Hand-over note after today's visit.

The customer is a toy distributor supplying museum and gift shops. It has no factory, so the toy must leave us complete and ready to hang. It wants a hand-held toy grabber claw: a long stick with a trigger at one end and a pair of jaws at the other, for children from six, indoors. Volume is 200,000 a year.

What it must do:
- Pick up 0.2 kg (a small book, a soft toy) with an ordinary squeeze of 45 N.
- Let a 75 mm ball pass between the open jaws, yet close fully, to pick up a sheet of paper.
- Reach at least 400 mm from palm to grip.
- Click several times as it closes. It must never lock: letting go opens it. No batteries, because the shops won't handle them.
- Give three child's fingers, 50 mm across together, a place to pull.

What it must stand:
- A hard squeeze of 150 N with something jammed between the jaws.
- The toy standard's 67 N pull on the head and on anything else that can be gripped.

What it must fit:
- The shops' display tray: 530 mm long, 135 mm wide and 30 mm deep, with the jaws in any position.
- 150 g at most, as a child holds it at arm's length.

The customer wants at least three bright colours and no paint. The cost aim is 1.90 US dollars ex works, without packaging or tooling.

For our side: we have a toolroom, moulding presses, printing and benches for hand assembly. Our usual suppliers cover springs, castings, electronics, turned parts, textiles, pressings, rubber, wire goods, plastic profiles, fasteners and plating.

The designer's answer:

**1. What the squeeze has to become**

The load weighs 0.2 × 9.81 = 2.0 N. Two rubber pads with a friction of about 0.8 hold it if each presses with 1.2 N, so I aim for 2 N. The 150 N squeeze is the strength case. It is worst with the jaws held wide, because the links then stand steepest.

**2. Two jaws on one pivot**

With one fixed jaw, the other would have to swing 83° for the same opening, at about twice the finger travel. Two pivots side by side would need a second post and rivet, and two 31 mm hubs make a 62 mm nose. So both jaws turn on one 6 mm post, each hub taking half the thickness, and each swings 41.5°.

The pads sit 68.5 mm from the pivot. Open, their inner edges are 85 mm apart, which passes the 75 mm ball.

A crank pin in each hub, 12 mm from the pivot, is drawn by a steel link 13 mm between centres. Both links lie back to back on one rivet in a forked slider, so their side pulls cancel. Closing takes 12.5 mm of slider travel.

Nearly shut, the slider moves 13.5 mm per radian of jaw. Each pad then gets (45 − 11) × 13.5 / 2 / 68.5 = 3.3 N before friction, and I estimate 2 N after it. A 9 mm crank with links in proportion would leave 1.5 N.

**3. A straight pull through the stick**

A pivoted trigger lever could multiply the force, but one-to-one is enough and saves a pivot. A cord would need a fixing adjusted on every toy. A 2 mm steel rod with a head upset at each end has a fixed length and stretches 0.02 mm at 45 N. It runs 4.5 mm off the centre line, past the screw bosses in the stick.

The return spring pushes the slider forward, so the rod is always in tension. It has 0.6 mm wire, 6.5 mm outside diameter and 12 active coils, about 0.54 N/mm. From 34.5 mm free to 26 mm fitted it gives 4.5 N; at 13.5 mm it gives 11 N.

**4. The stick and its two clamps**

The cost aim decides this piece. Moulded halves would need a long tool and more screws. An extruded HIPS tube, 22 × 12 mm with 1.3 mm wall, needs a profile die, a saw and a drill jig. Its 258 mm length sets the reach.

Extrusions vary, so neck and collar are split clamps. One screw at each end draws V-shaped lands onto the tube's four corners, with 0.4 mm of draw. The screw's bosses pass through the tube and hold it against a pull. A shoulder beyond each end takes the thrust of the squeeze; in the head it acts through the flange of the spring's seat.

**5. A trigger that may be pulled off-centre**

Three scallops span a trigger 60 mm tall. A child may pull with the lowest finger alone, so the trigger must not cock and jam. Its upper tab has a tail and its lower one a rack, which gives at least 39 mm of guidance with 0.3 mm clearance at each edge. I estimate that it wedges only above a friction of about 0.5.

The slots run 2 mm past the point where the pads meet. Up to 2 mm lost to play and rod length therefore doesn't stop the jaws from closing.

**6. A click that cannot lock**

A pawl on saw teeth would hold the jaws shut. Here the teeth are even, at 2 mm pitch and 0.8 mm deep, and the nose of a flexible acetal tongue slopes both ways. It rides over six teeth in a stroke and back again.

**7. Pads that stay in**

A pad glued onto the jaw tip would rely on glue alone. Each pad instead has a 3 × 6 mm stem and a wider foot, shut in between the two halves of the jaw and glued. A 67 N pull puts 67 / 18 = 3.7 MPa on the stem.

**8. Making**

- Handle, head, jaw covers and trigger: injection moulded ABS, tough and coloured through (blue and red; the stick is green).
- Jaw halves with crank pins: injection moulded polycarbonate, red like their covers. It is dearer, but if only one jaw is held wide, its link takes the whole squeeze, 340 N. That puts 42 MPa on the pin, at which ABS already yields.
- All shells: each parts in the middle plane, with draft and no undercuts, so these tools need no slides.
- Trigger: moulded round the rod's rear head, which saves a fastening.
- Slider, tongue and spring seat: moulded acetal, for sliding and flexing. Only the slider's tool has a slide, for the fork.
- Links: stamped from 1.5 mm DC01, tumbled and zinc plated.
- Rod: C10C wire, cut, headed and zinc plated.
- Pads: pressed EPDM.
- Spring: coiled spring steel.
- Bought: semi-tubular rivets 3 × 22 and 3 × 10, eight 2.6 × 10 screws and four 2.2 × 8 screws.

There are no batteries, cables or hoses.

**9. Assembly and service**

1. Glue a pad into each jaw, close it and drive two screws.
2. Put both links into the slider's fork and rivet them, free to turn.
3. Pass the rod, with its trigger, through the tube. Slip the slotted spring seat over the rod and plug it in.
4. Lay this into the front handle shell, add the tongue, close the handle and drive five screws.
5. Slide on the spring, press it back with the slider and hook the slider over the rod's head.
6. Put the upper jaw on the back head shell's post, then the stick with one link over its crank pin, then the lower jaw.
7. Close the head, drive three screws and roll the pivot rivet.

The handle can be unscrewed. The head can't be opened without drilling out the rivet, which I accept for a toy.

**10. Check against the brief**

- 0.2 kg at 45 N: met by calculation for a flat object such as a small book, 2 × 0.8 × 2 N = 3.2 N against 2.0 N, or 1.6 times. Friction is to be tested, and so are wide objects, which the slanting pads push outward. A soft toy isn't shown to hold: its grip at that slant must first be worked out. A threefold margin would take about 75 N.
- 75 mm ball: met, 85 mm. Full closing: met, with 2 mm of spare travel.
- Reach: met, about 440 mm with the jaws open.
- Clicks: met, six a stroke. No lock: the shape allows none; a clean return against friction is to be tested.
- Three fingers, 50 mm: met; the scallops lie 19 mm apart on a 60 mm trigger.
- 150 N: missed as yet, since the slider and its guides aren't calculated for an object jammed off-centre (see the weak spots). With the object between both wide-open jaws, less 4.5 N of spring:
  - rod 150 / 3.14 = 48 MPa
  - ABS under its rear head 150 / 12 = 12 MPa
  - slider under its front head 150 / 8.5 = about 18 MPa
  - each link carries 145 / 2 / cos 64.5° = 170 N, or 38 MPa beside an eye of 4.5 mm² net section
  - crank pin 170 / (5.4 × 1.5) = 21 MPa of bearing, against about 60 MPa yield

  These hold by calculation: the steels yield above 140 MPa, acetal at about 60 and ABS at about 40. The pivot post, the clamps and the complete toy are to be tested.
- 67 N pull: on the head, 67 / (5.2 × 1.3) = 10 MPa if the tube's smaller hole bears alone, against about 20 MPa yield. Head, jaws, trigger and pads are to be tested.
- Tray: met. 475 mm long with the jaws shut, 120 mm wide with them open, 27.2 mm thick over the head's bands.
- Mass: 128 g estimated, to be weighed.
- Colours: met, without paint.
- Ready to hang: met; the window ahead of the trigger takes a hook, and the toy's 1.3 N can't pull the trigger against 4.5 N of spring.
- 1.90 dollars: not costed; parts, press time and bench time at 200,000 a year must be priced before release. The extruded stick, the slide-free shells, the moulded-in rod and only two screw sizes serve it.

Weak spots: an object jammed off-centre can hold one jaw wide alone. The polycarbonate pin then bears its 42 MPa with a margin of 60 / 42 = 1.4 times, but the pads' glue and the jaw screws must be tried on this plastic before release, since both can crack it. The link also pushes the slider sideways with about 300 N. The slider's runners and the 1 mm guide ribs in the head must by then be calculated for this push, and thickened if they fall short; in the model they are not thickened. The pivot post and the pin's bending at its 0.3 mm root radius need the same sum. The trigger also runs ABS on ABS, so its feel depends on clean slots. Its friction can come near the 0.5 at which it wedges: measure it, and mould the trigger in acetal if it sticks.

design.py (build123d, millimetres) builds the pieces and their assembly, and ends with product, the parts list, where each made piece names the folder of its shop programs. Its other words: bodies: what moves as one, the first standing still; joins: how the copies of a body hold; joints: a tree, each at 0 in the pose drawn; flexible: thin and springy; stops: copies that meet at the end of a range; loops: pins that close a linkage; followers: pushed along until they touch; springs: their two ends; order: each copy with the way it comes from, and how far; show: about six seconds of the product at work; stands: false if it is held, hung or bolted down; set: formed after fitting; limbs: a latch, tab or flap that bends as part of its piece; carries: the load of its use; yearly: how many are made in a year; spec: the ratings, loads, sizes and flows of such a product; tools: tool points with their payload.

FILE: design.py
"""Hand-held toy grabber: a sliding trigger pulls a wire, and two links close a pair of jaws on one pivot.

Pieces are drawn in plan: x along the shaft toward the handle, y across the jaws, z through the thickness.
Every half shell has its parting at z = 0 and its outer face toward +z; those at the back are turned over.
"""
from collections import namedtuple
from functools import cache
from math import acos, atan2, cos, degrees, hypot, radians, sin, sqrt, tan

from build123d import *


AXIS_HEIGHT = 60
DRAFT, SLIGHT_DRAFT, RIB_DRAFT, SHUT_OFF_DRAFT, LEAD_ANGLE = 1.5, 1, 0.5, 3, 20
WALL, RIB, TIE = 1.7, 1, 2.6
RUN, FLOAT = 0.2, 0.3  # play of guided and of free moulded faces
BREAK = 0.5  # radius of a broken edge

# Thread-forming screws and their bosses
Screw = namedtuple("Screw", "d length head head_high pilot recess")
BODY_SCREW = Screw(2.6, 10, 4.9, 2.2, 2.05, 5.3)
JAW_SCREW = Screw(2.2, 8, 4.2, 1.8, 1.75, 4.5)
SPIGOT, SEAT_FLOOR, BOSS_WALL, LEAD_IN = 1.2, 1.8, 1.15, 0.3
SHAFT_SPIGOT = 3  # thread bosses inside the shaft reach this far past the middle, less the clamp's gap; the seat bosses stop short of it, clear of the rod

# Semi-tubular rivets, DIN 6791, 3 mm
RIVET_D, RIVET_HEAD_D, RIVET_HEAD_HIGH, RIVET_BORE, RIVET_BORE_DEEP = 3, 6, 1.2, 1.9, 3
RIVET_ROLL_D, RIVET_ROLL_HIGH, RIVET_HOLE = 4.8, 0.8, 3.2

# Head, from the pivot; rows are (x, half width, half thickness, corner radius)
HEAD_FRONT, HEAD_BACK = 8, 60.5
BARREL, NECK = (22.5, 13, 6.5), (15, 10, 4)
HEAD_ROWS = [(HEAD_FRONT, 19, 11.5, 4.5), (12.5, *BARREL), (29.5, *BARREL), (49, *NECK), (HEAD_BACK, *NECK)]
HEAD_BANDS, BAND_WIDE, BAND_HIGH = [(14.5, *BARREL), (24.5, *BARREL), (58.5, *NECK)], 3, 0.6
NOSE_TIP, NOSE_ROOT, NOSE_TOP, NOSE_EDGE = (-10, 5, 5), (11, 16.5, 0), 11, 1
ROLL_RECESS_D, RIVET_SEAT = 6, NOSE_TOP - RIVET_HEAD_HIGH
HEAD_RECESS_D = 6.5  # for the rivet's head at the back
HEAD_SCREWS, NECK_SCREW = [(19.5, side * 16) for side in (1, -1)], (53, 0)
MOUTH_HALF, HEAD_CRADLE = 14.8, 47
GUIDE_START, RAIL_START, GUIDE_PADS, GUIDE_PAD_WIDE = 13.5, 16.5, [19.5 + 6 * k for k in range(4)], 3

# Jaws, drawn open; outlines are corners (x, y, radius)
JAW_HALF, JAW_EDGE = 7.5, 1
JAW_SWING, PAD_SQUEEZE = 41.5, 0.4  # degrees until the pads touch, and on from there
HUB_R, HUB_GAP = 15.5, 1.1
JAW_BACK = [(HEAD_FRONT - FLOAT, 8, 0), (HEAD_FRONT - FLOAT, 19, 10), (3, 46.5, 2.5), (-28, 60, 2.5)]
JAW_NOTCH = [(-12, 14, 0), (-7, 8, 0)]
THROAT, THROAT_R = (-29.5, 29), 21
JAW_SCREWS = [(-1.5, 24.5), (-28.5, 54.5)]
PAD_R, PAD_WIDE, PAD_HIGH, PAD_THICK, PAD_CORNER = 68.5, 8.5, 14, 2, 1
JAW_WALL, HOLLOW_WALL, JAW_TIE_LONG = 1.6, 1.7, 22
STEM_WIDE, STEM_HIGH, STEM_SHIFT, FOOT_HIGH, FOOT_LONG, GLUE_LINE = 3, 6, 1.2, 11.4, 10, 0.15
HUB_RIM, HUB_BOSS_D, POST_D, POST_BORE, POST_SUNK = 1.2, 8.8, 6, 6.25, 1
# The hub's rim is open between two angles, up to a height, for the slider, its own link and the other jaw's crank pin
SLIDER_OPENING, LINK_OPENING, PIN_OPENING = (-38, 55, 5.2), (45, 99, 3.5), (-72, -30, 2)

# Linkage: the links lie back to back in the slider's fork, so that their side pulls cancel
STROKE, OVERTRAVEL = 12.5, 2  # to the pads' meeting, and spare for play and the rod's cut length
CRANK_R, CRANK_ANGLE, CRANK_RIB, CRANK_RIB_PITCH, CRANK_FOOT_D = 12, 78, 2.4, 4.4, 8.4
CRANK_D, CRANK_CORE_D, CRANK_HOLE, CRANK_NOSE, CRANK_LEAD, CRANK_ROOT_R = 5.4, 1.8, 5.6, 1.4, 1, 0.3
LINK_LONG, LINK_THICK, LINK_GAP, LINK_FLOAT, LINK_SWING = 13, 1.5, 0.1, 0.2, 32
SMALL_EYE, LARGE_EYE, WAIST = 3.1, 4.3, 2.2  # half widths; the waist passes the hub's boss
EYE_ROOM = 0.9  # between the large eye and the other jaw, toward which the spring takes up the play of both hubs and the pin
LINK_SIDE = [(-SMALL_EYE, SMALL_EYE, 3), (1, SMALL_EYE, 3), (2.9, WAIST, 2), (8.3, WAIST, 2), (11.3, LARGE_EYE, 4), (LINK_LONG + LARGE_EYE, LARGE_EYE, 4.2)]

# Slider, from the drive rivet
FORK_NOSE, FORK_HALF_WIDE, FORK_CORNER = (-3.2, 1.5, 3), 7.5, -1.6
SLIDER_FRONT, SLIDER_SEAT, SLIDER_END = 4.8, 9.7, 21
SLIDER_HALF_WIDE, SLIDER_HALF_HIGH, SLIDER_WALL = 9.8, 3.5, 1.5
SLIDER_CATCH = 7.5  # the rod's front head bears here

# Pull rod, which runs beside the screws in the shaft, return spring, and the spring's seat in the shaft's end
ROD_D, ROD_Y = 2, 4.5
ROD_GUIDE, ROD_GUIDE_MOUTH, ROD_GROOVE, ROD_HEAD_D, ROD_HEAD_HIGH = 2.4, 3.4, 2.2, 4.4, 1.5
ROD_POCKET_WIDE, ROD_POCKET_LONG = 4.9, 1.9
SPRING_WIRE, SPRING_D, SPRING_COILS, SPRING_FREE = 0.6, 6.5, 12, 34.5
SEAT_FLANGE, SEAT_SPIGOT, SEAT_PILOT, SEAT_WALL, SEAT_PLAY = 1.7, 2.5, 1.2, 1.2, 0.1

# Shaft
SHAFT_WIDE, SHAFT_THICK, SHAFT_CORNER = 22, 12, 4
SHAFT_LONG, SHAFT_WALL, SHAFT_PLAY, SHAFT_END_PLAY = 258, 1.3, 0.2, 0.1
NECK_HOLE_AT, COLLAR_HOLE_AT, SHAFT_SMALL_HOLE, SHAFT_LARGE_HOLE = 7.5, 15.5, 5.5, 7.9  # each from its own end
CRADLE_THICK, CRADLE_GAP = 1.4, 9
# Neck and collar are split clamps: their shells and bosses stand apart, so that each screw draws V-shaped crush lands onto the shaft's corners
CLAMP_GAP, CRUSH = 0.4, 0.04  # draw that is left for a thin shaft, and the lands' bite as drawn
NECK_SPLIT, COLLAR_SPLIT = 29.5, 43  # the gaps end here

# Handle, from the mouth of its collar
HANDLE_X, HANDLE_HALF, HANDLE_EDGE, COLLAR_HALF = 273, 10, 2.2, 15
COLLAR_BAND, COLLAR_BAND_WIDE, COLLAR_BAND_HIGH = 23, 2.5, 0.4
LOOP_TOP, LOOP_BOTTOM, HEEL = 36, -43.5, 129.5
PALM, PALM_EDGE = [(112.5, 27, 5), (115.5, 9, 40), (HEEL, -14.5, 30)], 5.5
HANDLE_OUTLINE = [(-5, COLLAR_HALF, 0), (38, COLLAR_HALF, 1.5), (49.5, LOOP_TOP, 3), (130.5, LOOP_TOP, 2.5), *PALM,
                  (129, LOOP_BOTTOM, 8), (48, LOOP_BOTTOM, 3), (33.5, -COLLAR_HALF, 1.5), (-5, -COLLAR_HALF, 0)]
WINDOW_FRONT, WINDOW_BACK, WINDOW_TOP, WINDOW_BOTTOM = 45.5, 103, 26.5, -34.5
WINDOW = [(WINDOW_FRONT, 11.5, 12), (54.5, WINDOW_TOP, 5), (WINDOW_BACK, WINDOW_TOP, 4), (WINDOW_BACK, WINDOW_BOTTOM, 6), (55.5, WINDOW_BOTTOM, 5), (WINDOW_FRONT, -16.5, 12)]
STUDS_X, STUD_PITCH, STUD_GRID, STUD_D, STUD_HIGH = 13.5, 4.5, (3, 5), 2.5, 0.5
SLOT_FRONT, SLOT_HIGH = 58.5, 2.9
CORNER_SCREWS, PALM_SCREWS, CORNER_BOSS_D = [(52.5, y) for y in (30.5, -38)], [(108.2, 21), (112, -16)], 10
COLLAR_CRADLE, PALM_RIBS, TIE_LONG, TIE_ANGLES = 28, [PALM_SCREWS[1][1] + 14 * k for k in range(3)], 14, (120, 60, 0)

# Trigger, from its rear face; the scallops are mirrored about the middle of the window
TRIGGER_X, TRIGGER_HALF, TRIGGER_EDGE, TRIGGER_CORNER, TRIGGER_HORN = 86, 6, 1.5, 2.5, -25
SCALLOPS = [(-7.5, 19, 7), (-17.5, 8.5, 2.5), (-8.5, 0, 7)]
TRIGGER_CATCH, ROD_COVER = -12, 1.3  # the rod's rear head is moulded in from here, under this much plastic
TAB_THICK, TAB_SUNK, TAB_JOINED, TAIL_LONG, TAIL_DEEP = 2.5, 1, 15, 12, 5.4

# Clicker: even teeth, so that the spring pulls them back under the tongue
TOOTH_PITCH, TOOTH_DEEP, TEETH, TOOTH_TIP_Y, RACK_END_R = 2, 0.8, 9, -37, 2.5
CLICK_X, TONGUE_Y, TONGUE_LONG, TONGUE_THICK, TONGUE_HIGH, TONGUE_NOSE_R = 106.5, -35.6, 15.5, 0.9, 5, 0.4
TONGUE_PRESS, TONGUE_LEAD = 0.9, 1  # the rack pushes the nose back by this much at rest, through the play of pegs and trigger; the nose's chamfer
TONGUE_PEGS, TONGUE_EYE_D, PEG_D, PEG_HOLE, PEG_BASE_D = [(1.8, y) for y in (4.1, 15.1)], 4.6, 2, 2.25, 3.6

# Sizes that follow
NOSE_UNDER = JAW_HALF + FLOAT
CRANK = (CRANK_R * cos(radians(CRANK_ANGLE)), CRANK_R * sin(radians(CRANK_ANGLE)))
EYE_PATH_R = CRANK_R + LARGE_EYE + EYE_ROOM
SLIDER_X = CRANK[0] + sqrt(LINK_LONG**2 - CRANK[1] ** 2)
LINK_ANGLE = degrees(atan2(CRANK[1], CRANK[0] - SLIDER_X))
SLIDER_TOP = SLIDER_HALF_HIGH + SLIDER_WALL
LINK_Z = LINK_GAP / 2
FORK_HALF_HIGH = LINK_Z + LINK_THICK + LINK_FLOAT
SHAFT_X = NECK_SCREW[0] - NECK_HOLE_AT
COLLAR_SCREW = (SHAFT_X + SHAFT_LONG - COLLAR_HOLE_AT - HANDLE_X, 0)
SPRING_SEAT = SHAFT_X - SEAT_FLANGE
SPRING_FITTED = SPRING_SEAT - SLIDER_X - SLIDER_SEAT
ROD_LONG = HANDLE_X + TRIGGER_X + TRIGGER_CATCH - SLIDER_X - SLIDER_CATCH
TONGUE_X = CLICK_X + TONGUE_LONG
WINDOW_MID = (WINDOW_TOP + WINDOW_BOTTOM) / 2
TAB_TOP, TAB_BOTTOM = LOOP_TOP - WALL - FLOAT, LOOP_BOTTOM + WALL + FLOAT


def outline(corners):
    """A polygon through corners (x, y, radius)."""
    with BuildSketch() as sketch:
        area = sum(a[0] * b[1] - b[0] * a[1] for a, b in zip(corners, corners[1:] + corners[:1]))
        Polygon(*[c[:2] for c in (corners if area > 0 else corners[::-1])], align=None)
        for x, y, radius in corners:
            if radius:
                fillet(sketch.vertices().sort_by_distance((x, y, 0))[0], radius)
    return sketch.sketch


def both_sides(half):
    """The outline that is symmetric about x, from its corners on one side."""
    return outline(half + [(x, -y, r) for x, y, r in half[::-1] if y])


def strip(x0, x1, y0, y1):
    return outline([(x0, y0, 0), (x1, y0, 0), (x1, y1, 0), (x0, y1, 0)])


def drafted(sketch, z0, z1, angle=DRAFT, edge=0):
    """A prism on the sketch at z0 that narrows by the angle toward z1, where its edge is rounded."""
    way = 1 if z1 > z0 else -1
    with BuildPart() as prism:
        extrude(sketch.moved(Pos(Z=z0)), amount=abs(z1 - z0), dir=(0, 0, way))
        draft([f for f in prism.faces() if abs(f.normal_at().Z) < 0.5], Plane((0, 0, z0), z_dir=(0, 0, way)), angle)
        if edge:
            fillet(prism.edges().group_by(Axis.Z)[-1 if way > 0 else 0], edge)
    return prism.part


def rib(sketch, tip, root):
    """A rib that thickens from its tip toward the wall that carries it."""
    return drafted(sketch, tip, root, -RIB_DRAFT)


def turned(*profile):
    """A round body on the z axis through (radius, z)."""
    with BuildPart() as body:
        with BuildSketch(Plane.XZ):
            Polygon((0, profile[0][1]), *profile, (0, profile[-1][1]), align=None)
        revolve(axis=Axis.Z)
    return body.part


def lean(height):
    return abs(height) * tan(radians(RIB_DRAFT))


def post(d, tip, root, lead=LEAD_IN):
    """A drafted post, d across at its chamfered tip."""
    nose = [(d / 2 - lead, tip), (d / 2, tip + lead)] if lead else [(d / 2, tip)]
    return turned(*nose, (d / 2 + lean(root - tip), root))


def pilot_boss(screw, top, spigot=SPIGOT):
    """The boss that takes a screw's thread; its tip stands past the parting and locates the other shell."""
    r, root = screw.d, top - WALL / 2
    return turned((r - LEAD_IN, -spigot), (r, LEAD_IN - spigot), (r, 0), (r + lean(root), root))


def pilot_hole(screw, top, spigot=SPIGOT):
    r, floor = screw.pilot / 2, top - WALL
    return turned((r + LEAD_IN, -spigot), (r, LEAD_IN - spigot), (r - lean(floor + spigot), floor))


def seat_boss(screw, top, spigot=SPIGOT, d=None):
    """The boss round a screw's recess."""
    return post(d or screw.recess + 2 * BOSS_WALL, spigot - SPIGOT, top, lead=0)


def screw_recess(screw, top, spigot=SPIGOT):
    seat = spigot + SEAT_FLOOR
    return turned((screw.recess / 2, seat), (screw.recess / 2 + lean(top + 1 - seat), top + 1))


def screw_socket(screw, spigot=SPIGOT):
    """The socket for the other shell's spigot, and the screw's clearance hole."""
    r, mouth, clear = screw.d + RUN / 2, spigot - SPIGOT, (screw.d + FLOAT) / 2
    return turned((r + RUN, mouth), (r, mouth + RUN), (r, spigot), (clear, spigot), (clear, spigot + SEAT_FLOOR))


def shaft_section(inset):
    with BuildSketch() as section:
        RectangleRounded(SHAFT_WIDE - 2 * inset, SHAFT_THICK - 2 * inset, SHAFT_CORNER - inset)
    return section.sketch


def shaft_socket(x0, x1):
    """The shaft's room in a mouth and a cradle; a land at 45 degrees stands across each corner."""
    lands = (SHAFT_WIDE + SHAFT_THICK - 4 * SHAFT_CORNER) / sqrt(2) + 2 * (SHAFT_CORNER - CRUSH)
    with BuildPart() as socket:
        with BuildSketch(Plane.YZ.offset(x0)):
            add(shaft_section(-SHAFT_PLAY))
            Rectangle(lands, lands, rotation=45, mode=Mode.INTERSECT)
        extrude(amount=x1 - x0)
    return socket.part


def clamp_split(x0, x1):
    """One shell's half of a clamp's gap."""
    with BuildPart() as split:
        extrude(strip(x0, x1, LOOP_BOTTOM, LOOP_TOP), amount=CLAMP_GAP / 2, both=True)
    return split.part


def rod_guide(x0, x1):
    """A notch whose sloping sides lead the rod in."""
    with BuildPart() as guide:
        with BuildSketch(Plane.YZ.offset(x0)), Locations((ROD_Y, 0)):
            Trapezoid(ROD_GUIDE_MOUTH, ROD_GUIDE / 2, 45, align=(Align.CENTER, Align.MIN))
        extrude(amount=x1 - x0)
    return guide.part


def tie(at, angle, long, wide, top):
    """A rib through a boss, which joins it to the walls on either side."""
    with BuildSketch() as plan, Locations(at):
        Rectangle(long, wide, rotation=angle)
    return rib(plan.sketch, 0, top)


def cradle(x, half_wide, top):
    """Two ribs on which the corners of the shaft lie."""
    return [rib(strip(x - CRADLE_THICK / 2, x + CRADLE_THICK / 2, side * CRADLE_GAP / 2, side * half_wide), 0, top) for side in (1, -1)]


# Jaws

def at_pad(along, depth, side=1):
    """A point of the open jaw: along its pad's face away from the pivot, and behind that face."""
    r, a = PAD_R + along, radians(JAW_SWING)
    return -r * cos(a) + depth * sin(a), side * (r * sin(a) + depth * cos(a))


def on_throat(point, way):
    """Where a straight edge from the point blends into the jaw's round throat."""
    x, y = point[0] - THROAT[0], point[1] - THROAT[1]
    a = atan2(y, x) + way * acos(THROAT_R / hypot(x, y))
    return THROAT[0] + THROAT_R * cos(a), THROAT[1] + THROAT_R * sin(a), 0


def finger(side):
    tip = [(*at_pad(way * PAD_WIDE / 2, PAD_THICK), 0) for way in (1, -1)]
    corners = [on_throat(JAW_NOTCH[0], 1), *JAW_NOTCH, *JAW_BACK, *tip, on_throat(tip[1], -1)]
    points = [(x, side * y) for x, y, _ in corners]
    with BuildSketch() as sketch:
        with BuildLine():
            Polyline(*points)
            RadiusArc(points[-1], points[0], side * THROAT_R)
        make_face()
        for x, y, radius in corners:
            if radius:
                fillet(sketch.vertices().sort_by_distance((x, side * y, 0))[0], radius)
    return sketch.sketch


def jaw_side(hub):
    return -1 if hub else 1


def jaw_screws(hub):
    return [(x, jaw_side(hub) * y) for x, y in JAW_SCREWS]


def jaw_plan(hub):
    """The finger, with its hub or with the hollow in which the other jaw's hub turns."""
    with BuildSketch() as plan:
        add(finger(jaw_side(hub)))
        Circle(HUB_R if hub else HUB_R + HUB_GAP, mode=Mode.ADD if hub else Mode.SUBTRACT)
    return plan.sketch


@cache
def jaw_skin(hub):
    return drafted(jaw_plan(hub), 0, JAW_HALF, SLIGHT_DRAFT, JAW_EDGE)


def jaw_shell(hub, seats):
    """Half of a jaw. seats: the screws' heads lie in it; otherwise their threads."""
    side, floor = jaw_side(hub), JAW_HALF - JAW_WALL
    with BuildSketch() as hollow:
        add(finger(side))
        offset(amount=-JAW_WALL)
        Circle(HUB_R - HUB_RIM if hub else HUB_R + HUB_GAP + HOLLOW_WALL, mode=Mode.ADD if hub else Mode.SUBTRACT)
    with BuildPart() as room:
        add(drafted(hollow.sketch, 0, floor, SLIGHT_DRAFT, JAW_WALL / 4))
        root, knuckle = jaw_screws(hub)
        add(tie(root, 0, JAW_TIE_LONG, RIB, JAW_HALF), mode=Mode.SUBTRACT)
        add(tie(knuckle, 90, JAW_TIE_LONG, JAW_SCREW.recess if seats else TIE, JAW_HALF), mode=Mode.SUBTRACT)
        if seats:
            with Locations(root, knuckle):
                add(seat_boss(JAW_SCREW, JAW_HALF), mode=Mode.SUBTRACT)
    through = PAD_THICK + JAW_WALL + BREAK
    stem = [(*at_pad(way * (STEM_WIDE + RUN) / 2 - STEM_SHIFT, depth, side), 0) for way, depth in ((1, 0), (1, through), (-1, through), (-1, 0))]
    with BuildPart() as shell:
        add(jaw_skin(hub))
        add(room.part, mode=Mode.SUBTRACT)
        extrude(outline(stem), amount=(STEM_HIGH + RUN) / 2, dir=(0, 0, 1), mode=Mode.SUBTRACT)
        with Locations(*jaw_screws(hub)):
            if seats:
                add([screw_recess(JAW_SCREW, JAW_HALF), screw_socket(JAW_SCREW)], mode=Mode.SUBTRACT)
            else:
                add(pilot_boss(JAW_SCREW, JAW_HALF))
                add(pilot_hole(JAW_SCREW, JAW_HALF), mode=Mode.SUBTRACT)
    return shell.part


def hub_bore(seats):
    """It follows the post's draft, and is chamfered on the side that goes on first."""
    r = POST_BORE / 2
    if seats:
        return turned((r + LEAD_IN + FLOAT / 2, 0), (r, LEAD_IN + FLOAT / 2), (r - lean(JAW_HALF), JAW_HALF))
    return turned((r, 0), (r + lean(JAW_HALF), JAW_HALF - LEAD_IN), (r + lean(JAW_HALF) + LEAD_IN, JAW_HALF))


def rim_opening(first, last, high, angle=DRAFT):
    with BuildSketch() as sector:
        with BuildLine():
            arc = CenterArc((0, 0), EYE_PATH_R, first, last - first)
            Polyline(arc @ 1, (0, 0), arc @ 0)
        make_face()
    return drafted(sector.sketch, 0, high, angle)


def eye_relief():
    """Room in a cover's hollow for the eye of the other jaw's link."""
    return rim_opening(*LINK_OPENING, SHUT_OFF_DRAFT)


def jaw_body(seats):
    """The half of a jaw that carries its hub and crank pin."""
    floor, root, foot = JAW_HALF - JAW_WALL, JAW_HALF - JAW_WALL / 2, LINK_Z + LINK_THICK + CRANK_ROOT_R
    with BuildSketch() as arm:  # two ribs carry the crank pin's foot back to the boss
        with PolarLocations(CRANK_R / 2, 1, CRANK_ANGLE), GridLocations(0, CRANK_RIB_PITCH, 1, 2):
            Rectangle(CRANK_R, CRANK_RIB)
        with Locations(CRANK):
            Circle(CRANK_FOOT_D / 2)
        Circle(HUB_R - HUB_RIM / 4, mode=Mode.INTERSECT)
        Circle(HUB_BOSS_D / 2 - BREAK, mode=Mode.SUBTRACT)
    with BuildPart() as crank:  # the pin's cone stands past the parting and finds the link's eye
        add(rib(arm.sketch, foot, root))
        with Locations(CRANK):
            add(post(CRANK_D, -CRANK_NOSE, foot, lead=CRANK_LEAD))
        fillet(crank.edges().filter_by(GeomType.CIRCLE).sort_by_distance((*CRANK, foot))[0], CRANK_ROOT_R)
    with BuildPart() as jaw:
        add(jaw_shell(True, seats))
        add([rim_opening(*opening) for opening in (SLIDER_OPENING, LINK_OPENING, PIN_OPENING)], mode=Mode.SUBTRACT)
        Cylinder(HUB_R + HUB_GAP, FLOAT, mode=Mode.SUBTRACT)
        add(post(HUB_BOSS_D, FLOAT / 2, root, lead=0))
        add(crank.part)
        with Locations(CRANK):
            add(turned((CRANK_CORE_D / 2, -CRANK_NOSE), (CRANK_CORE_D / 2 - lean(floor + CRANK_NOSE), floor)), mode=Mode.SUBTRACT)
        add(hub_bore(seats), mode=Mode.SUBTRACT)
    return jaw.part


def jaw_cover(seats):
    """The half of a jaw in whose hollow the other jaw's hub turns."""
    with BuildPart() as cover:
        add(jaw_shell(False, seats))
        add(eye_relief(), mode=Mode.SUBTRACT)
    return cover.part


def make_lower_jaw():
    return jaw_body(seats=True)


def make_upper_jaw():
    return jaw_body(seats=False)


def make_upper_jaw_cover():
    return jaw_cover(seats=True)


def make_lower_jaw_cover():
    return jaw_cover(seats=False)


def pad_place():
    return Rot(Z=-JAW_SWING) * Pos(-PAD_R, 0)


def make_pad():
    """The gripping face is y = 0; the foot fills the finger's hollow behind the tip's wall, where it is shut in and glued."""
    start = PAD_THICK + JAW_WALL + GLUE_LINE
    with BuildSketch() as foot:
        add(finger(1).moved(pad_place().inverse()))
        offset(amount=-JAW_WALL - GLUE_LINE)
        add(strip(-PAD_WIDE, 2 * PAD_WIDE, 0, start + FOOT_LONG), mode=Mode.INTERSECT)
    with BuildPart() as pad:
        with Locations((0, PAD_THICK / 2)):
            Box(PAD_WIDE, PAD_THICK, PAD_HIGH)
        fillet(pad.edges().filter_by(Axis.Y), PAD_CORNER)
        fillet(pad.edges().group_by(Axis.Y)[0], BREAK)
        with Locations((STEM_SHIFT, PAD_THICK)):
            Box(STEM_WIDE, start - PAD_THICK, STEM_HIGH, align=(Align.CENTER, Align.MIN, Align.CENTER))
        extrude(foot.sketch, amount=FOOT_HIGH / 2, both=True)
    return pad.part


# Head

def head_loft(rows, grow=0.0):
    """A half body through rows, grown all round; its sides lean in by the draft."""
    with BuildPart() as body:
        for x, wide, high, radius in rows:
            wide, high, radius = wide + grow, high + grow, radius + grow
            top = wide - high * tan(radians(DRAFT))
            with BuildSketch(Plane.YZ.offset(x)):
                add(outline([(-wide, 0, 0), (wide, 0, 0), (top, high, radius), (-top, high, radius)]))
        loft(ruled=True)
    return body.part


def band(x, section, wide, high):
    """A raised band round a half body of that section."""
    steps = [(-wide / 2, -RUN), (high - wide / 2, high), (wide / 2 - high, high), (wide / 2, -RUN)]
    return head_loft([(x + along, *(size + out for size in section)) for along, out in steps])


@cache
def head_skin():
    wide, high, _ = BARREL
    with BuildPart() as skin:
        add(head_loft(HEAD_ROWS))
        add(drafted(strip(HEAD_FRONT, HEAD_BACK, -2 * wide, 2 * wide), 0, 2 * high, SLIGHT_DRAFT), mode=Mode.INTERSECT)
        for x, *section in HEAD_BANDS:
            add(band(x, section, BAND_WIDE, BAND_HIGH))
        add(drafted(both_sides([NOSE_TIP, NOSE_ROOT]), 0, NOSE_TOP, DRAFT, NOSE_EDGE))
    return skin.part


def rivet_recess(front):
    r = (ROLL_RECESS_D if front else HEAD_RECESS_D) / 2
    return turned((r, RIVET_SEAT), (r + RUN, NOSE_TOP + 1))


def head_shell(front):
    rod_y, (wide, top, _), neck_top = ROD_Y if front else -ROD_Y, BARREL, NECK[1]
    guide, rail = SLIDER_HALF_WIDE + RUN, (SLIDER_TOP if front else SLIDER_HALF_HIGH) + RUN
    shoulder, post_tip = SPRING_SEAT - SHAFT_END_PLAY, NOSE_UNDER + POST_SUNK
    with BuildSketch() as nose_hollow:
        add(both_sides([NOSE_TIP, NOSE_ROOT]))
        offset(amount=-WALL)
    with BuildPart() as room:
        add(head_loft(HEAD_ROWS, -WALL))
        add(drafted(strip(HEAD_FRONT + WALL, HEAD_BACK - WALL, -wide, wide), 0, top, SLIGHT_DRAFT), mode=Mode.INTERSECT)
        add(drafted(nose_hollow.sketch, 0, NOSE_TOP - WALL))
        # The shaft's shoulder, slider guides with their pads and buttresses, and a rail over the spring
        add(rib(strip(shoulder - WALL, shoulder, -wide, wide), 0, top), mode=Mode.SUBTRACT)
        add(rib(strip(RAIL_START, shoulder - 1, rod_y - RIB / 2, rod_y + RIB / 2), rail, top), mode=Mode.SUBTRACT)
        for side in (1, -1):
            add(rib(strip(GUIDE_START, shoulder - 1, side * guide, side * (guide + RIB)), 0, top), mode=Mode.SUBTRACT)
            add([rib(strip(x - RIB / 2, x + RIB / 2, side * (guide - GUIDE_PAD_WIDE), side * (guide + RIB / 2)), rail, top) for x in GUIDE_PADS], mode=Mode.SUBTRACT)
            add([rib(strip(x - RIB / 2, x + RIB / 2, side * (guide + RIB / 2), side * wide), 0, top) for x in (GUIDE_START + RIB / 2, *GUIDE_PADS[1:])], mode=Mode.SUBTRACT)
        add(cradle(HEAD_CRADLE, wide, top), mode=Mode.SUBTRACT)
        add([tie(at, 90, 2 * (abs(at[1]) - guide) - RIB, RIB, top) for at in HEAD_SCREWS], mode=Mode.SUBTRACT)
        if front:
            with Locations(*HEAD_SCREWS):
                add(seat_boss(BODY_SCREW, top), mode=Mode.SUBTRACT)
    with BuildPart() as shell:
        add(head_skin())
        add(room.part, mode=Mode.SUBTRACT)
        # The nose stands over the jaws' hubs, which reach into the mouth
        add(drafted(strip(-2 * HUB_R, HEAD_FRONT, -2 * wide, 2 * wide), 0, NOSE_UNDER, -SLIGHT_DRAFT), mode=Mode.SUBTRACT)
        add(drafted(strip(0, HEAD_FRONT + 2 * WALL, -MOUTH_HALF, MOUTH_HALF), 0, NOSE_UNDER), mode=Mode.SUBTRACT)
        add([shaft_socket(SHAFT_X, HEAD_BACK + 1), clamp_split(NECK_SPLIT, HEAD_BACK + 1)], mode=Mode.SUBTRACT)
        add(drafted(strip(shoulder - 2 * WALL, SHAFT_X, -guide, guide), 0, rail, RIB_DRAFT), mode=Mode.SUBTRACT)
        # Both jaws turn on the back shell's post; the rivet draws its tip into a socket in the front shell's thrust collar
        add(post(HUB_BOSS_D, NOSE_UNDER, NOSE_TOP - WALL / 2, lead=0))
        if front:
            add(turned((POST_D / 2 + RUN, NOSE_UNDER), (POST_D / 2, NOSE_UNDER + RUN), (POST_D / 2, post_tip)), mode=Mode.SUBTRACT)
        else:
            add(post(POST_D - 2 * lean(post_tip), -post_tip, NOSE_UNDER))
        add([turned((RIVET_HOLE / 2 + lean(RIVET_SEAT + post_tip), -post_tip), (RIVET_HOLE / 2, RIVET_SEAT)), rivet_recess(front)], mode=Mode.SUBTRACT)
        if front:
            with Locations(*HEAD_SCREWS):
                add([screw_recess(BODY_SCREW, top), screw_socket(BODY_SCREW)], mode=Mode.SUBTRACT)
            with Locations(NECK_SCREW):
                add(seat_boss(BODY_SCREW, neck_top - WALL / 2, SHAFT_SPIGOT))
                add([screw_recess(BODY_SCREW, neck_top, SHAFT_SPIGOT), screw_socket(BODY_SCREW, SHAFT_SPIGOT)], mode=Mode.SUBTRACT)
        else:
            for places, high, spigot in ((HEAD_SCREWS, top, SPIGOT), ([NECK_SCREW], neck_top, SHAFT_SPIGOT - CLAMP_GAP)):
                with Locations(*places):
                    add(pilot_boss(BODY_SCREW, high, spigot))
                    add(pilot_hole(BODY_SCREW, high, spigot), mode=Mode.SUBTRACT)
    return shell.part


def make_head_front():
    return head_shell(front=True)


def make_head_back():
    return head_shell(front=False)


# Handle

@cache
def handle_body(inset):
    """The loop and its collar, inset from the outside."""
    with BuildSketch() as plan:
        add(outline(HANDLE_OUTLINE))
        add(outline(WINDOW), mode=Mode.SUBTRACT)
        if inset:
            offset(amount=-inset)
    with BuildSketch() as palm:  # the palm lies on a wider blend, which runs out under the horn and at the heel
        add(outline([(-HEEL, HEEL, 0), (2 * HEEL, HEEL, 0), (2 * HEEL, PALM[0][1], 0), *PALM, (HEEL, -HEEL, 0), (-HEEL, -HEEL, 0)]).moved(Pos(FLOAT, 0)))
        if inset:
            offset(amount=-inset, kind=Kind.INTERSECTION)
    with BuildPart() as body:
        add(drafted(plan.sketch, 0, HANDLE_HALF - inset, DRAFT, HANDLE_EDGE - inset))
        add(drafted(strip(inset, 2 * HEEL, -HEEL, HEEL), 0, 2 * HANDLE_HALF), mode=Mode.INTERSECT)
        add(drafted(palm.sketch, -1, HANDLE_HALF - inset + FLOAT, DRAFT, PALM_EDGE - inset), mode=Mode.INTERSECT)
    return body.part


@cache
def handle_skin(front):
    # At the back, the studs leave room for the collar's screw
    grid = [at.position + (STUDS_X, 0) for at in GridLocations(STUD_PITCH, STUD_PITCH, *STUD_GRID)]
    studs = [(at.X, at.Y, HANDLE_HALF) for at in grid if front or (at - COLLAR_SCREW).length > STUD_PITCH]
    with BuildPart() as skin:
        add(handle_body(0))
        add(band(COLLAR_BAND, (COLLAR_HALF, HANDLE_HALF, HANDLE_EDGE), COLLAR_BAND_WIDE, COLLAR_BAND_HIGH))
        with Locations(*studs):
            Cone(STUD_D / 2, STUD_D / 2 - STUD_HIGH, STUD_HIGH, align=(Align.CENTER, Align.CENTER, Align.MIN))
    return skin.part


def handle_shell(front):
    stop, top = COLLAR_SCREW[0] + COLLAR_HOLE_AT + SHAFT_END_PLAY, HANDLE_HALF
    pegs = [(TONGUE_X + x, TONGUE_Y + y) for x, y in TONGUE_PEGS]
    with BuildPart() as room:
        add(handle_body(WALL))
        add(rib(strip(stop, stop + WALL, -COLLAR_HALF, COLLAR_HALF), 0, top), mode=Mode.SUBTRACT)
        add(cradle(COLLAR_CRADLE, COLLAR_HALF, top), mode=Mode.SUBTRACT)
        # Two ribs carry the shaft's thrust and bending on into the loop
        add([rib(strip(stop + 1, WINDOW_FRONT, side * (SHAFT_WIDE / 2 - RIB), side * SHAFT_WIDE / 2), 0, top) for side in (1, -1)], mode=Mode.SUBTRACT)
        # The trigger's tabs return against these ribs; at the back they end on the corner bosses
        ends = (LOOP_TOP, LOOP_BOTTOM) if front else [y for _, y in CORNER_SCREWS]
        add([rib(strip(SLOT_FRONT - WALL, SLOT_FRONT, *bar), 0, top) for bar in zip((WINDOW_TOP, WINDOW_BOTTOM), ends)], mode=Mode.SUBTRACT)
        add([rib(strip(WINDOW_BACK, HEEL, y - RIB / 2, y + RIB / 2), 0, top) for y in PALM_RIBS], mode=Mode.SUBTRACT)
        add([tie(at, angle, TIE_LONG, TIE, top) for at, angle in zip(CORNER_SCREWS + PALM_SCREWS[:1], TIE_ANGLES)], mode=Mode.SUBTRACT)
        if not front:
            with Locations(*CORNER_SCREWS, PALM_SCREWS[0]):
                add(seat_boss(BODY_SCREW, top, d=CORNER_BOSS_D), mode=Mode.SUBTRACT)
            with Locations(PALM_SCREWS[1]):
                add(seat_boss(BODY_SCREW, top), mode=Mode.SUBTRACT)
    with BuildPart() as shell:
        add(handle_skin(front))
        add(room.part, mode=Mode.SUBTRACT)
        add([shaft_socket(-1, stop - SHAFT_END_PLAY), clamp_split(-1, COLLAR_SPLIT)], mode=Mode.SUBTRACT)
        add(drafted(strip(stop - 1, stop + BREAK, -SHAFT_WIDE / 2 - 1, SHAFT_WIDE / 2 + 1), 0, WALL, LEAD_ANGLE), mode=Mode.SUBTRACT)  # leads the shaft's end in
        add(rod_guide(stop - 1, WINDOW_FRONT + 1), mode=Mode.SUBTRACT)
        # Slots for the trigger's tabs; the pads meet before the tabs reach their rear ends
        add(drafted(strip(SLOT_FRONT, TRIGGER_X + STROKE + OVERTRAVEL, WINDOW_BOTTOM - 2 * WALL, WINDOW_TOP + 2 * WALL), 0, SLOT_HIGH / 2, RIB_DRAFT), mode=Mode.SUBTRACT)
        with Locations(*pegs):
            add(post(PEG_BASE_D, TONGUE_HIGH / 2 + RUN / 2, top - WALL / 2, lead=0))
            if front:
                add(post(PEG_D, -TONGUE_HIGH / 2, top - WALL))
        if front:
            for places, spigot in ((CORNER_SCREWS + PALM_SCREWS, SPIGOT), ([COLLAR_SCREW], SHAFT_SPIGOT - CLAMP_GAP)):
                with Locations(*places):
                    add(pilot_boss(BODY_SCREW, top, spigot))
                    add(pilot_hole(BODY_SCREW, top, spigot), mode=Mode.SUBTRACT)
        else:
            with Locations(*CORNER_SCREWS, *PALM_SCREWS):
                add([screw_recess(BODY_SCREW, top), screw_socket(BODY_SCREW)], mode=Mode.SUBTRACT)
            with Locations(COLLAR_SCREW):
                add(seat_boss(BODY_SCREW, top - WALL / 2, SHAFT_SPIGOT))
                add([screw_recess(BODY_SCREW, top, SHAFT_SPIGOT), screw_socket(BODY_SCREW, SHAFT_SPIGOT)], mode=Mode.SUBTRACT)
            mirror(about=Plane.XZ, mode=Mode.REPLACE)
    return shell.part


def make_handle_front():
    return handle_shell(front=True)


def make_handle_back():
    return handle_shell(front=False)


def trigger_plan():
    end = WINDOW_TOP - WINDOW_MID - FLOAT
    return both_sides([(0, end, TRIGGER_CORNER), (TRIGGER_HORN, end, TRIGGER_CORNER), *SCALLOPS]).moved(Pos(0, WINDOW_MID))


@cache
def trigger_body():
    with BuildPart() as body:
        add(drafted(trigger_plan(), 0, TRIGGER_HALF, SLIGHT_DRAFT, TRIGGER_EDGE))
        add(drafted(trigger_plan(), 0, -TRIGGER_HALF, SLIGHT_DRAFT, BREAK))
    return body.part


def trigger_insert():
    """The pull rod as it lies in the trigger."""
    return make_pull_rod().moved(Pos(TRIGGER_CATCH - ROD_LONG, ROD_Y))


def make_trigger():
    """It is moulded round the rod's rear head."""
    front, around = SLOT_FRONT - TRIGGER_X, ROD_HEAD_D / 2 + ROD_COVER
    with BuildSketch() as coring:
        add(trigger_plan())
        offset(amount=-WALL)
    with BuildPart() as room:
        add(drafted(coring.sketch, -TRIGGER_HALF, TRIGGER_HALF - WALL, SLIGHT_DRAFT))
        add(rib(strip(front, TRIGGER_CATCH + ROD_HEAD_HIGH + ROD_COVER, ROD_Y - around, ROD_Y + around), -around, TRIGGER_HALF), mode=Mode.SUBTRACT)
    last = CLICK_X - TRIGGER_X + TOOTH_PITCH / 2
    teeth = [(last - k * TOOTH_PITCH / 2, TOOTH_TIP_Y - TOOTH_DEEP * (k % 2), 0) for k in range(2 * TEETH - 1)]
    with BuildSketch() as tabs:
        for edge, back, way in ((WINDOW_TOP, TAB_TOP, 1), (WINDOW_BOTTOM, TAB_BOTTOM, -1)):
            add(outline([(0, edge - way * WALL, 0), (0, back, 0), (front, back, BREAK), (front, edge + way * TAB_SUNK, 0),
                         (-TAB_JOINED, edge + way * TAB_SUNK, 0), (-TAB_JOINED, edge - way * WALL, 0)]))
        # The upper tab's tail and the lower one's rack lengthen the guide, so that the trigger can't cock and wedge
        add(outline([(0, TAB_TOP, 0), (TAIL_LONG, TAB_TOP, BREAK), (TAIL_LONG, TAB_TOP - TAIL_DEEP, RACK_END_R), (0, TAB_TOP - TAIL_DEEP, 0)]))
        end = last + TOOTH_PITCH / 2
        add(outline([(-TAB_JOINED, TOOTH_TIP_Y, 0), (-TAB_JOINED, TAB_BOTTOM, 0), (end, TAB_BOTTOM, RACK_END_R), (end, TOOTH_TIP_Y, 0), *teeth]))
    with BuildPart() as trigger:
        add(trigger_body())
        extrude(tabs.sketch, amount=TAB_THICK / 2, both=True)
        add([room.part, trigger_insert()], mode=Mode.SUBTRACT)
    return trigger.part


def make_click_tongue():
    """A springy arm from x = 0, whose nose lies in the rack's last gap."""
    # It is drawn as moulded, with its nose in the rack that bends it back
    half, flank = TONGUE_THICK / 2, atan2(TOOTH_DEEP, TOOTH_PITCH / 2)
    point = TOOTH_TIP_Y - TOOTH_DEEP - TONGUE_PRESS - TONGUE_Y + TONGUE_NOSE_R * (1 / cos(flank) - sqrt(2))
    side, (web, end) = -half - point, TONGUE_PEGS[-1]
    with BuildPart() as tongue:
        with BuildSketch():
            add(outline([(web - TONGUE_THICK, half, BREAK), (-TONGUE_LONG - side, half, BREAK), (-TONGUE_LONG - side, -half, 0), (-TONGUE_LONG, point, TONGUE_NOSE_R),
                         (side - TONGUE_LONG, -half, TONGUE_THICK), (web + TONGUE_THICK, -half, TONGUE_THICK), (web + TONGUE_THICK, end, 0), (web - TONGUE_THICK, end, 0)]))
            with Locations(*TONGUE_PEGS):
                Circle(TONGUE_EYE_D / 2)
                Circle(PEG_HOLE / 2, mode=Mode.SUBTRACT)
        extrude(amount=TONGUE_HIGH / 2, both=True)
        # Chamfers let the nose ride up on the rack as the tongue goes on its pegs
        with BuildSketch(Plane.YZ), Locations((point, TONGUE_HIGH / 2), (point, -TONGUE_HIGH / 2)):
            RegularPolygon(TONGUE_LEAD, 4)
        extrude(amount=-2 * TONGUE_LONG, mode=Mode.SUBTRACT)
    return tongue.part


# Shaft and drive

def make_shaft():
    with BuildPart() as shaft:
        with BuildSketch(Plane.YZ):
            add(shaft_section(0))
            add(shaft_section(SHAFT_WALL), mode=Mode.SUBTRACT)
        extrude(amount=SHAFT_LONG)
        for x, way in ((NECK_HOLE_AT, 1), (SHAFT_LONG - COLLAR_HOLE_AT, -1)):
            with Locations((x, 0, 0)):
                Cylinder(SHAFT_SMALL_HOLE / 2, SHAFT_THICK, mode=Mode.SUBTRACT)
            with Locations((x, 0, way * SHAFT_THICK / 2)):
                Cylinder(SHAFT_LARGE_HOLE / 2, SHAFT_THICK, mode=Mode.SUBTRACT)
    return shaft.part


def make_spring_seat():
    """A plug for the shaft's front end, which meets it at z = 0. It guides the rod, and keeps the spring loaded before the head goes on."""
    pilot = (SPRING_D - FLOAT) / 2 - SPRING_WIRE
    with BuildPart() as seat:
        add(drafted(shaft_section(SHAFT_PLAY), 0, SEAT_FLANGE, RIB_DRAFT, BREAK))
        add(drafted(shaft_section(SHAFT_WALL + SEAT_PLAY), 0, -SEAT_SPIGOT, RIB_DRAFT, BREAK))
        add(rib(shaft_section(SHAFT_WALL + SEAT_PLAY + SEAT_WALL), 0, -SEAT_SPIGOT), mode=Mode.SUBTRACT)
        with Locations((ROD_Y, 0, SEAT_FLANGE)):
            add(turned((pilot, 0), (pilot - LEAD_IN, SEAT_PILOT)))
        # The rod enters this slot from the side, and the shaft's wall then shuts it
        with BuildSketch():
            SlotCenterPoint((SHAFT_WIDE / 2, 0), (ROD_Y, 0), ROD_GUIDE)
        extrude(amount=SEAT_FLANGE + SEAT_PILOT, both=True, mode=Mode.SUBTRACT)
    return seat.part


@cache
def slider_body():
    """A block whose roof ties its runners together against the side push of a single link, for which they are still to be calculated."""
    end = (SLIDER_END, SLIDER_HALF_WIDE, BREAK)
    plan = both_sides([FORK_NOSE, (FORK_CORNER, FORK_HALF_WIDE, BREAK), (SLIDER_FRONT, FORK_HALF_WIDE, 0), (SLIDER_FRONT, SLIDER_HALF_WIDE, BREAK), end])
    with BuildPart() as body:
        add([drafted(plan, 0, way * SLIDER_HALF_HIGH, RIB_DRAFT) for way in (1, -1)])
        add(drafted(both_sides([(SLIDER_SEAT - SLIDER_WALL, SLIDER_HALF_WIDE, 0), end]), 0, SLIDER_TOP, RIB_DRAFT))
    return body.part


def fork_slot(long):
    """The links' room between the fork's cheeks. The ends of its side walls stop the links where the open jaws' pins find them."""
    floor, inner, slope = SMALL_EYE + FLOAT, FORK_HALF_WIDE - SLIDER_WALL, radians(LINK_ANGLE)
    stop = [((WAIST + LINK_GAP) / sin(slope) + y / tan(slope), y, 0) for y in (inner + lean(floor), SLIDER_HALF_WIDE)]
    with BuildPart() as slot:
        extrude(both_sides([(floor, inner, BREAK), *stop, (-long, SLIDER_HALF_WIDE + lean(long), 0)]), amount=SLIDER_HALF_HIGH, both=True)
        with BuildSketch(Plane.XZ):
            add(both_sides([(floor, FORK_HALF_HIGH, 0), (-long, FORK_HALF_HIGH + lean(long + floor), 0)]))
        extrude(amount=2 * SLIDER_HALF_WIDE, both=True, mode=Mode.INTERSECT)
    return slot.part


def rod_pocket():
    """A pocket for the rod's front head and a slot for its shank, open toward -z. Held higher, the slider lets the head in through a scoop."""
    head, shank = ROD_POCKET_WIDE / 2, ROD_GROOVE / 2
    with BuildPart() as pocket:
        with BuildSketch(Plane.YZ.offset(SLIDER_CATCH - BREAK)):
            with Locations((ROD_Y, -SLIDER_HALF_HIGH)):
                SlotCenterPoint((0, 0), (0, SLIDER_HALF_HIGH), 2 * shank)
                Circle(head - RUN / 2)
        extrude(amount=SLIDER_SEAT - SLIDER_CATCH + 2 * BREAK)
        add(rib(strip(SLIDER_CATCH - ROD_POCKET_LONG, SLIDER_CATCH, ROD_Y - head, ROD_Y + head), head, -SLIDER_HALF_HIGH))
    return pocket.part


def make_slider():
    inner, beside = SLIDER_HALF_WIDE - SLIDER_WALL, ROD_Y - SPRING_D / 2 - FLOAT
    with BuildPart() as slider:
        add(slider_body())
        add(fork_slot(SLIDER_HALF_WIDE), mode=Mode.SUBTRACT)
        Hole(RIVET_HOLE / 2)
        # The spring lies in the first of two channels
        add([rib(strip(SLIDER_SEAT, SLIDER_END + 1, *sides), SLIDER_HALF_HIGH, -SLIDER_HALF_HIGH) for sides in ((beside, inner), (-inner, beside - SLIDER_WALL))], mode=Mode.SUBTRACT)
        add(rod_pocket(), mode=Mode.SUBTRACT)
        coring = strip(SLIDER_CATCH - ROD_POCKET_LONG, SLIDER_SEAT - SLIDER_WALL, -inner + BREAK, ROD_Y - ROD_POCKET_WIDE / 2 - SLIDER_WALL)
        add(rib(coring, SLIDER_HALF_HIGH - SLIDER_WALL, -SLIDER_HALF_HIGH), mode=Mode.SUBTRACT)
    return slider.part


def make_link():
    with BuildPart() as link:
        with BuildSketch():
            add(both_sides(LINK_SIDE))
            Circle(RIVET_HOLE / 2, mode=Mode.SUBTRACT)
            with Locations((LINK_LONG, 0)):
                Circle(CRANK_HOLE / 2, mode=Mode.SUBTRACT)
        extrude(amount=LINK_THICK)
    return link.part


def make_pull_rod():
    """A wire along x with a head upset at each end, so that it fits either way round."""
    with BuildPart() as rod:
        with BuildSketch(Plane.YZ):
            Circle(ROD_D / 2)
        extrude(amount=ROD_LONG)
        for x in (-ROD_HEAD_HIGH, ROD_LONG):
            with BuildSketch(Plane.YZ.offset(x)):
                Circle(ROD_HEAD_D / 2)
            extrude(amount=ROD_HEAD_HIGH)
    return rod.part


def make_return_spring():
    with BuildPart() as spring:
        with BuildSketch():
            Circle(SPRING_D / 2)
            Circle(SPRING_D / 2 - SPRING_WIRE, mode=Mode.SUBTRACT)
        extrude(amount=SPRING_FITTED)
    return spring.part


# Standard parts

def make_rivet(grip):
    """A semi-tubular rivet as set, head under z = 0 and its end rolled over above the grip."""
    with BuildPart() as rivet:
        add(turned((RIVET_HEAD_D / 2, -RIVET_HEAD_HIGH), (RIVET_HEAD_D / 2, 0), (RIVET_D / 2, 0), (RIVET_D / 2, grip), (RIVET_ROLL_D / 2, grip), (RIVET_ROLL_D / 2, grip + RIVET_ROLL_HIGH)))
        with Locations((0, 0, grip + RIVET_ROLL_HIGH)):
            Hole(RIVET_BORE / 2, RIVET_BORE_DEEP)
        ends = rivet.edges().group_by(Axis.Z)
        fillet(ends[0] + ends[-1], BREAK)
    return rivet.part


def make_screw(screw):
    """A pan-head thread-forming screw with a cross recess."""
    r, head = screw.d / 2, screw.head / 2
    with BuildPart() as part:
        add(turned((0.2 * r, -screw.length), (r, 0.8 * screw.d - screw.length), (r, 0), (head, 0), (head, screw.head_high)))
        fillet(part.edges().group_by(Axis.Z)[-1], 0.45 * screw.head_high)
        with BuildSketch(Plane.XY.offset(screw.head_high)):
            Rectangle(screw.d, screw.d / 4)
            Rectangle(screw.d / 4, screw.d)
        extrude(amount=-screw.head_high / 2, mode=Mode.SUBTRACT)
    return part.part


def world(x, y, z=0.0):
    """A point of the plan in the product's frame."""
    return [x, -z, AXIS_HEIGHT + y]

if __name__ == "__main__":
    plan, over = Location(world(0, 0), (90, 0, 0)), Rot(180, 0, 0)
    handle = plan * Pos(HANDLE_X, 0)
    link_place = Pos(SLIDER_X, 0, LINK_Z) * Rot(Z=LINK_ANGLE)
    seat, shaft_seat = SPIGOT + SEAT_FLOOR, SHAFT_SPIGOT + SEAT_FLOOR
    pad, link, body_screw, jaw_screw = make_pad(), make_link(), make_screw(BODY_SCREW), make_screw(JAW_SCREW)
    assembly = Compound(children=[
        plan * make_head_front(),  # Head front-1
        plan * over * make_head_back(),  # Head back-1
        plan * Pos(SHAFT_X, 0) * make_shaft(),  # Shaft-1
        handle * make_handle_front(),  # Handle front-1
        handle * over * make_handle_back(),  # Handle back-1
        handle * Pos(TRIGGER_X, 0) * make_trigger(),  # Trigger-1
        handle * Pos(TONGUE_X, TONGUE_Y) * make_click_tongue(),  # Click tongue-1
        plan * over * make_upper_jaw(),  # Upper jaw-1
        plan * make_upper_jaw_cover(),  # Upper jaw cover-1
        plan * make_lower_jaw(),  # Lower jaw-1
        plan * over * make_lower_jaw_cover(),  # Lower jaw cover-1
        plan * pad_place() * pad,  # Pad-1
        plan * over * pad_place() * pad,  # Pad-2
        plan * over * link_place * link,  # Link-1
        plan * link_place * link,  # Link-2
        plan * Pos(SLIDER_X, 0) * make_slider(),  # Slider-1
        plan * Pos(SLIDER_X + SLIDER_CATCH, ROD_Y) * make_pull_rod(),  # Pull rod-1
        plan * Pos(SLIDER_X + SLIDER_SEAT, ROD_Y) * Rot(Y=90) * make_return_spring(),  # Return spring-1
        plan * Location(Plane.YZ.offset(SHAFT_X)) * over * make_spring_seat(),  # Spring seat-1
        plan * Pos(0, 0, -RIVET_SEAT) * make_rivet(2 * RIVET_SEAT),  # Pivot rivet-1
        plan * Pos(SLIDER_X, 0, -SLIDER_HALF_HIGH) * make_rivet(2 * SLIDER_HALF_HIGH),  # Drive rivet-1
        *[plan * Pos(x, y, seat) * jaw_screw for x, y in jaw_screws(False) + jaw_screws(True)],  # Jaw screw
        *[plan * Pos(x, y, seat) * body_screw for x, y in HEAD_SCREWS],  # Body screw
        plan * Pos(*NECK_SCREW, shaft_seat) * body_screw,  # Body screw-3
        handle * Pos(*COLLAR_SCREW, -shaft_seat) * over * body_screw,  # Body screw-4
        *[handle * Pos(x, y, -seat) * over * body_screw for x, y in CORNER_SCREWS + PALM_SCREWS],  # Body screw
    ])

BLUE, RED, GREEN = "#30308f plastic", "#f23a22 plastic", "#78c432 plastic"
FRONT, BACK, AHEAD = [0, -1, 0], [0, 1, 0], [-1, 0, 0]
TRIGGER_AT = world(HANDLE_X + TRIGGER_X, WINDOW_MID)

product = {
    "name": "Galaxy Grabber toy claw",
    "yearly": 200000,
    "pieces": {
        "Head front": {"folder": "head_front", "material": "ABS", "finish": BLUE},
        "Head back": {"folder": "head_back", "material": "ABS", "finish": BLUE},
        "Shaft": {"folder": "shaft", "material": "HIPS", "finish": GREEN},
        "Handle front": {"folder": "handle_front", "material": "ABS", "finish": BLUE},
        "Handle back": {"folder": "handle_back", "material": "ABS", "finish": BLUE},
        "Trigger": {"folder": "trigger", "material": "ABS", "finish": RED},
        "Click tongue": {"folder": "click_tongue", "material": "acetal (POM)", "finish": "white plastic", "flexible": True},
        "Upper jaw": {"folder": "upper_jaw", "material": "polycarbonate (PC)", "finish": RED},
        "Upper jaw cover": {"folder": "upper_jaw_cover", "material": "ABS", "finish": RED},
        "Lower jaw": {"folder": "lower_jaw", "material": "polycarbonate (PC)", "finish": RED},
        "Lower jaw cover": {"folder": "lower_jaw_cover", "material": "ABS", "finish": RED},
        "Pad": {"folder": "pad", "material": "rubber EPDM", "finish": "black rubber"},
        "Link": {"folder": "link", "material": "steel DC01", "finish": "zinc steel"},
        "Slider": {"folder": "slider", "material": "acetal (POM)", "finish": "white plastic"},
        "Pull rod": {"folder": "pull_rod", "material": "cold-heading steel C10C", "finish": "zinc steel"},
        "Return spring": {"folder": "return_spring", "material": "spring steel", "finish": "steel"},
        "Spring seat": {"folder": "spring_seat", "material": "acetal (POM)", "finish": "white plastic"},
        "Pivot rivet": {"bought": "semi-tubular rivet DIN 6791 3x22", "material": "steel", "finish": "nickel", "set": True},
        "Drive rivet": {"bought": "semi-tubular rivet DIN 6791 3x10", "material": "steel", "finish": "nickel", "set": True},
        "Jaw screw": {"bought": "TAPPING 2.2x8", "finish": "blackened steel"},
        "Body screw": {"bought": "TAPPING 2.6x10", "finish": "blackened steel"},
    },
    "bodies": {
        "frame": ["Head front-1", "Head back-1", "Shaft-1", "Spring seat-1", "Handle front-1", "Handle back-1"],
        # The spring's rear end stays on its seat
        "rod": ["Trigger-1", "Pull rod-1", "Slider-1", "Drive rivet-1", "Return spring-1"],
        "upper jaw": ["Upper jaw-1", "Upper jaw cover-1", "Pad-1", "Jaw screw-1", "Jaw screw-2"],
        "lower jaw": ["Lower jaw-1", "Lower jaw cover-1", "Pad-2", "Jaw screw-3", "Jaw screw-4"],
        "upper link": ["Link-1"],
        "lower link": ["Link-2"],
    },
    "joins": [
        ["Pivot rivet-1", "Head front-1", "stake"],
        ["Drive rivet-1", "Slider-1", "stake"],
        ["Trigger-1", "Pull rod-1", "overmould"],
        # Each clamp is a pair of shells, named by the one that takes the screw's thread
        ["Head back-1", "Shaft-1", "clamp"],
        ["Handle front-1", "Shaft-1", "clamp"],
        ["Pad-1", "Upper jaw-1", "glue"],
        ["Pad-2", "Lower jaw cover-1", "glue"],
    ],
    "joints": [
        {"name": "trigger", "type": "slide", "on": "frame", "moves": "rod", "at": TRIGGER_AT, "axis": [1, 0, 0], "range": [0, STROKE]},
        {"name": "upper jaw", "type": "hinge", "on": "frame", "moves": "upper jaw", "at": world(0, 0), "axis": FRONT, "range": [0, JAW_SWING + PAD_SQUEEZE]},
        {"name": "lower jaw", "type": "hinge", "on": "frame", "moves": "lower jaw", "at": world(0, 0), "axis": BACK, "range": [0, JAW_SWING + PAD_SQUEEZE]},
        {"name": "upper link", "type": "hinge", "on": "rod", "moves": "upper link", "at": world(SLIDER_X, 0, -LINK_Z), "axis": BACK, "range": [0, LINK_SWING]},
        {"name": "lower link", "type": "hinge", "on": "rod", "moves": "lower link", "at": world(SLIDER_X, 0, LINK_Z), "axis": FRONT, "range": [0, LINK_SWING]},
    ],
    "loops": [
        {"between": ["upper link", "upper jaw"], "at": world(CRANK[0], -CRANK[1], -LINK_Z), "axis": BACK},
        {"between": ["lower link", "lower jaw"], "at": world(*CRANK, LINK_Z), "axis": FRONT},
    ],
    # The tabs return against both handle shells alike
    "stops": [
        {"joint": "trigger", "at": 0, "between": ["Trigger-1", "Handle front-1"]},
        {"joint": "trigger", "at": STROKE, "between": ["Pad-1", "Pad-2"]},
    ],
    "limbs": [{"name": "click", "of": "Click tongue-1", "box": [[-TONGUE_LONG - 3, -4, -TONGUE_HIGH], [0, 1, TONGUE_HIGH]], "at": world(HANDLE_X + TONGUE_X, TONGUE_Y), "axis": BACK, "range": [0, 8]}],
    "followers": [{"joint": "click", "between": ["click", "Trigger-1"], "toward": -1}],
    "springs": [{"copy": "Return spring-1", "from": ["rod", world(SLIDER_X + SLIDER_SEAT, ROD_Y)], "to": ["frame", world(SPRING_SEAT, ROD_Y)]}],
    "order": [
        {"group": "upper jaw", "steps": [{"put": ["Upper jaw-1"]}, {"put": ["Pad-1"], "from": FRONT, "travel": 20}, {"put": ["Upper jaw cover-1"], "from": FRONT, "travel": 20},
                                         {"put": ["Jaw screw-1", "Jaw screw-2"], "from": FRONT, "travel": 20}]},
        {"group": "lower jaw", "steps": [{"put": ["Lower jaw cover-1"]}, {"put": ["Pad-2"], "from": FRONT, "travel": 20}, {"put": ["Lower jaw-1"], "from": FRONT, "travel": 20},
                                         {"put": ["Jaw screw-3", "Jaw screw-4"], "from": FRONT, "travel": 20}]},
        {"group": "slider", "steps": [{"put": ["Slider-1"]}, {"put": ["Link-1"], "from": AHEAD, "travel": 15}, {"put": ["Link-2"], "from": AHEAD, "travel": 15},
                                      {"put": ["Drive rivet-1"], "from": BACK, "travel": 15}]},
        {"group": "drive", "steps": [{"put": ["Pull rod-1"]}, {"put": ["Trigger-1"], "from": FRONT, "travel": 15}, {"put": ["Shaft-1"], "from": AHEAD, "travel": 300},
                                     {"put": ["Spring seat-1"], "path": [[-2 * SEAT_SPIGOT, 0, 0], [0, 0, -SHAFT_WIDE]]}]},
        # The handle is shut first, lying on its front. It then holds the rod, so that the slider can push the spring back and hook over the rod's head
        {"group": "stick", "steps": [{"put": ["Handle front-1"]}, {"put": ["@drive"], "from": BACK, "travel": 25}, {"put": ["Click tongue-1"], "from": BACK, "travel": 20},
                                     {"put": ["Handle back-1"], "from": BACK, "travel": 25}, {"put": [f"Body screw-{k}" for k in range(4, 9)], "from": BACK, "travel": 25},
                                     {"put": ["Return spring-1"], "from": AHEAD, "travel": 40}, {"put": ["@slider"], "path": [[0, -SLIDER_HALF_HIGH, 0], [-25, 0, 0]]}]},
        # The post pilots each jaw and the head's front clocks it; the links lie against their stops in the fork
        {"put": ["Head back-1"]},
        {"put": ["@upper jaw"], "from": FRONT, "travel": 25},
        {"put": ["@stick"], "from": FRONT, "travel": 25},
        {"put": ["@lower jaw"], "from": FRONT, "travel": 25},
        {"put": ["Head front-1"], "from": FRONT, "travel": 25},
        {"put": ["Body screw-1", "Body screw-2", "Body screw-3"], "from": FRONT, "travel": 25},
        {"put": ["Pivot rivet-1"], "from": BACK, "travel": 30},
    ],
    "show": [{"move": {"trigger": STROKE}, "seconds": 1.5}, {"move": {"trigger": 0}, "seconds": 1}, {"move": {"trigger": STROKE / 2}, "seconds": 0.8},
             {"move": {"trigger": STROKE}, "seconds": 1.2}, {"move": {"trigger": 0}, "seconds": 1.5}],
    "tools": [{"on": "Pad-2", "at": world(*at_pad(0, 0, -1)), "payload_kg": 0.2}],
    "carries": [{"on": ["Pad-1", "Pad-2"], "newtons": 2}],
    "stands": False,
    "spec": {
        "size": [457, 27, 120],
        "grams": 128,
        "work": [{"drive": "trigger", "by": "hand", "out": "lower jaw", "travel": JAW_SWING, "newtons": 220}],  # N mm at the jaw: 3 N at its pad
        # A child's hardest squeeze, and the toy standard's pull on the head
        "loads": [{"joint": "trigger", "newtons": 150}, {"on": "Head front-1", "newtons": 67, "way": AHEAD}],
    },
}
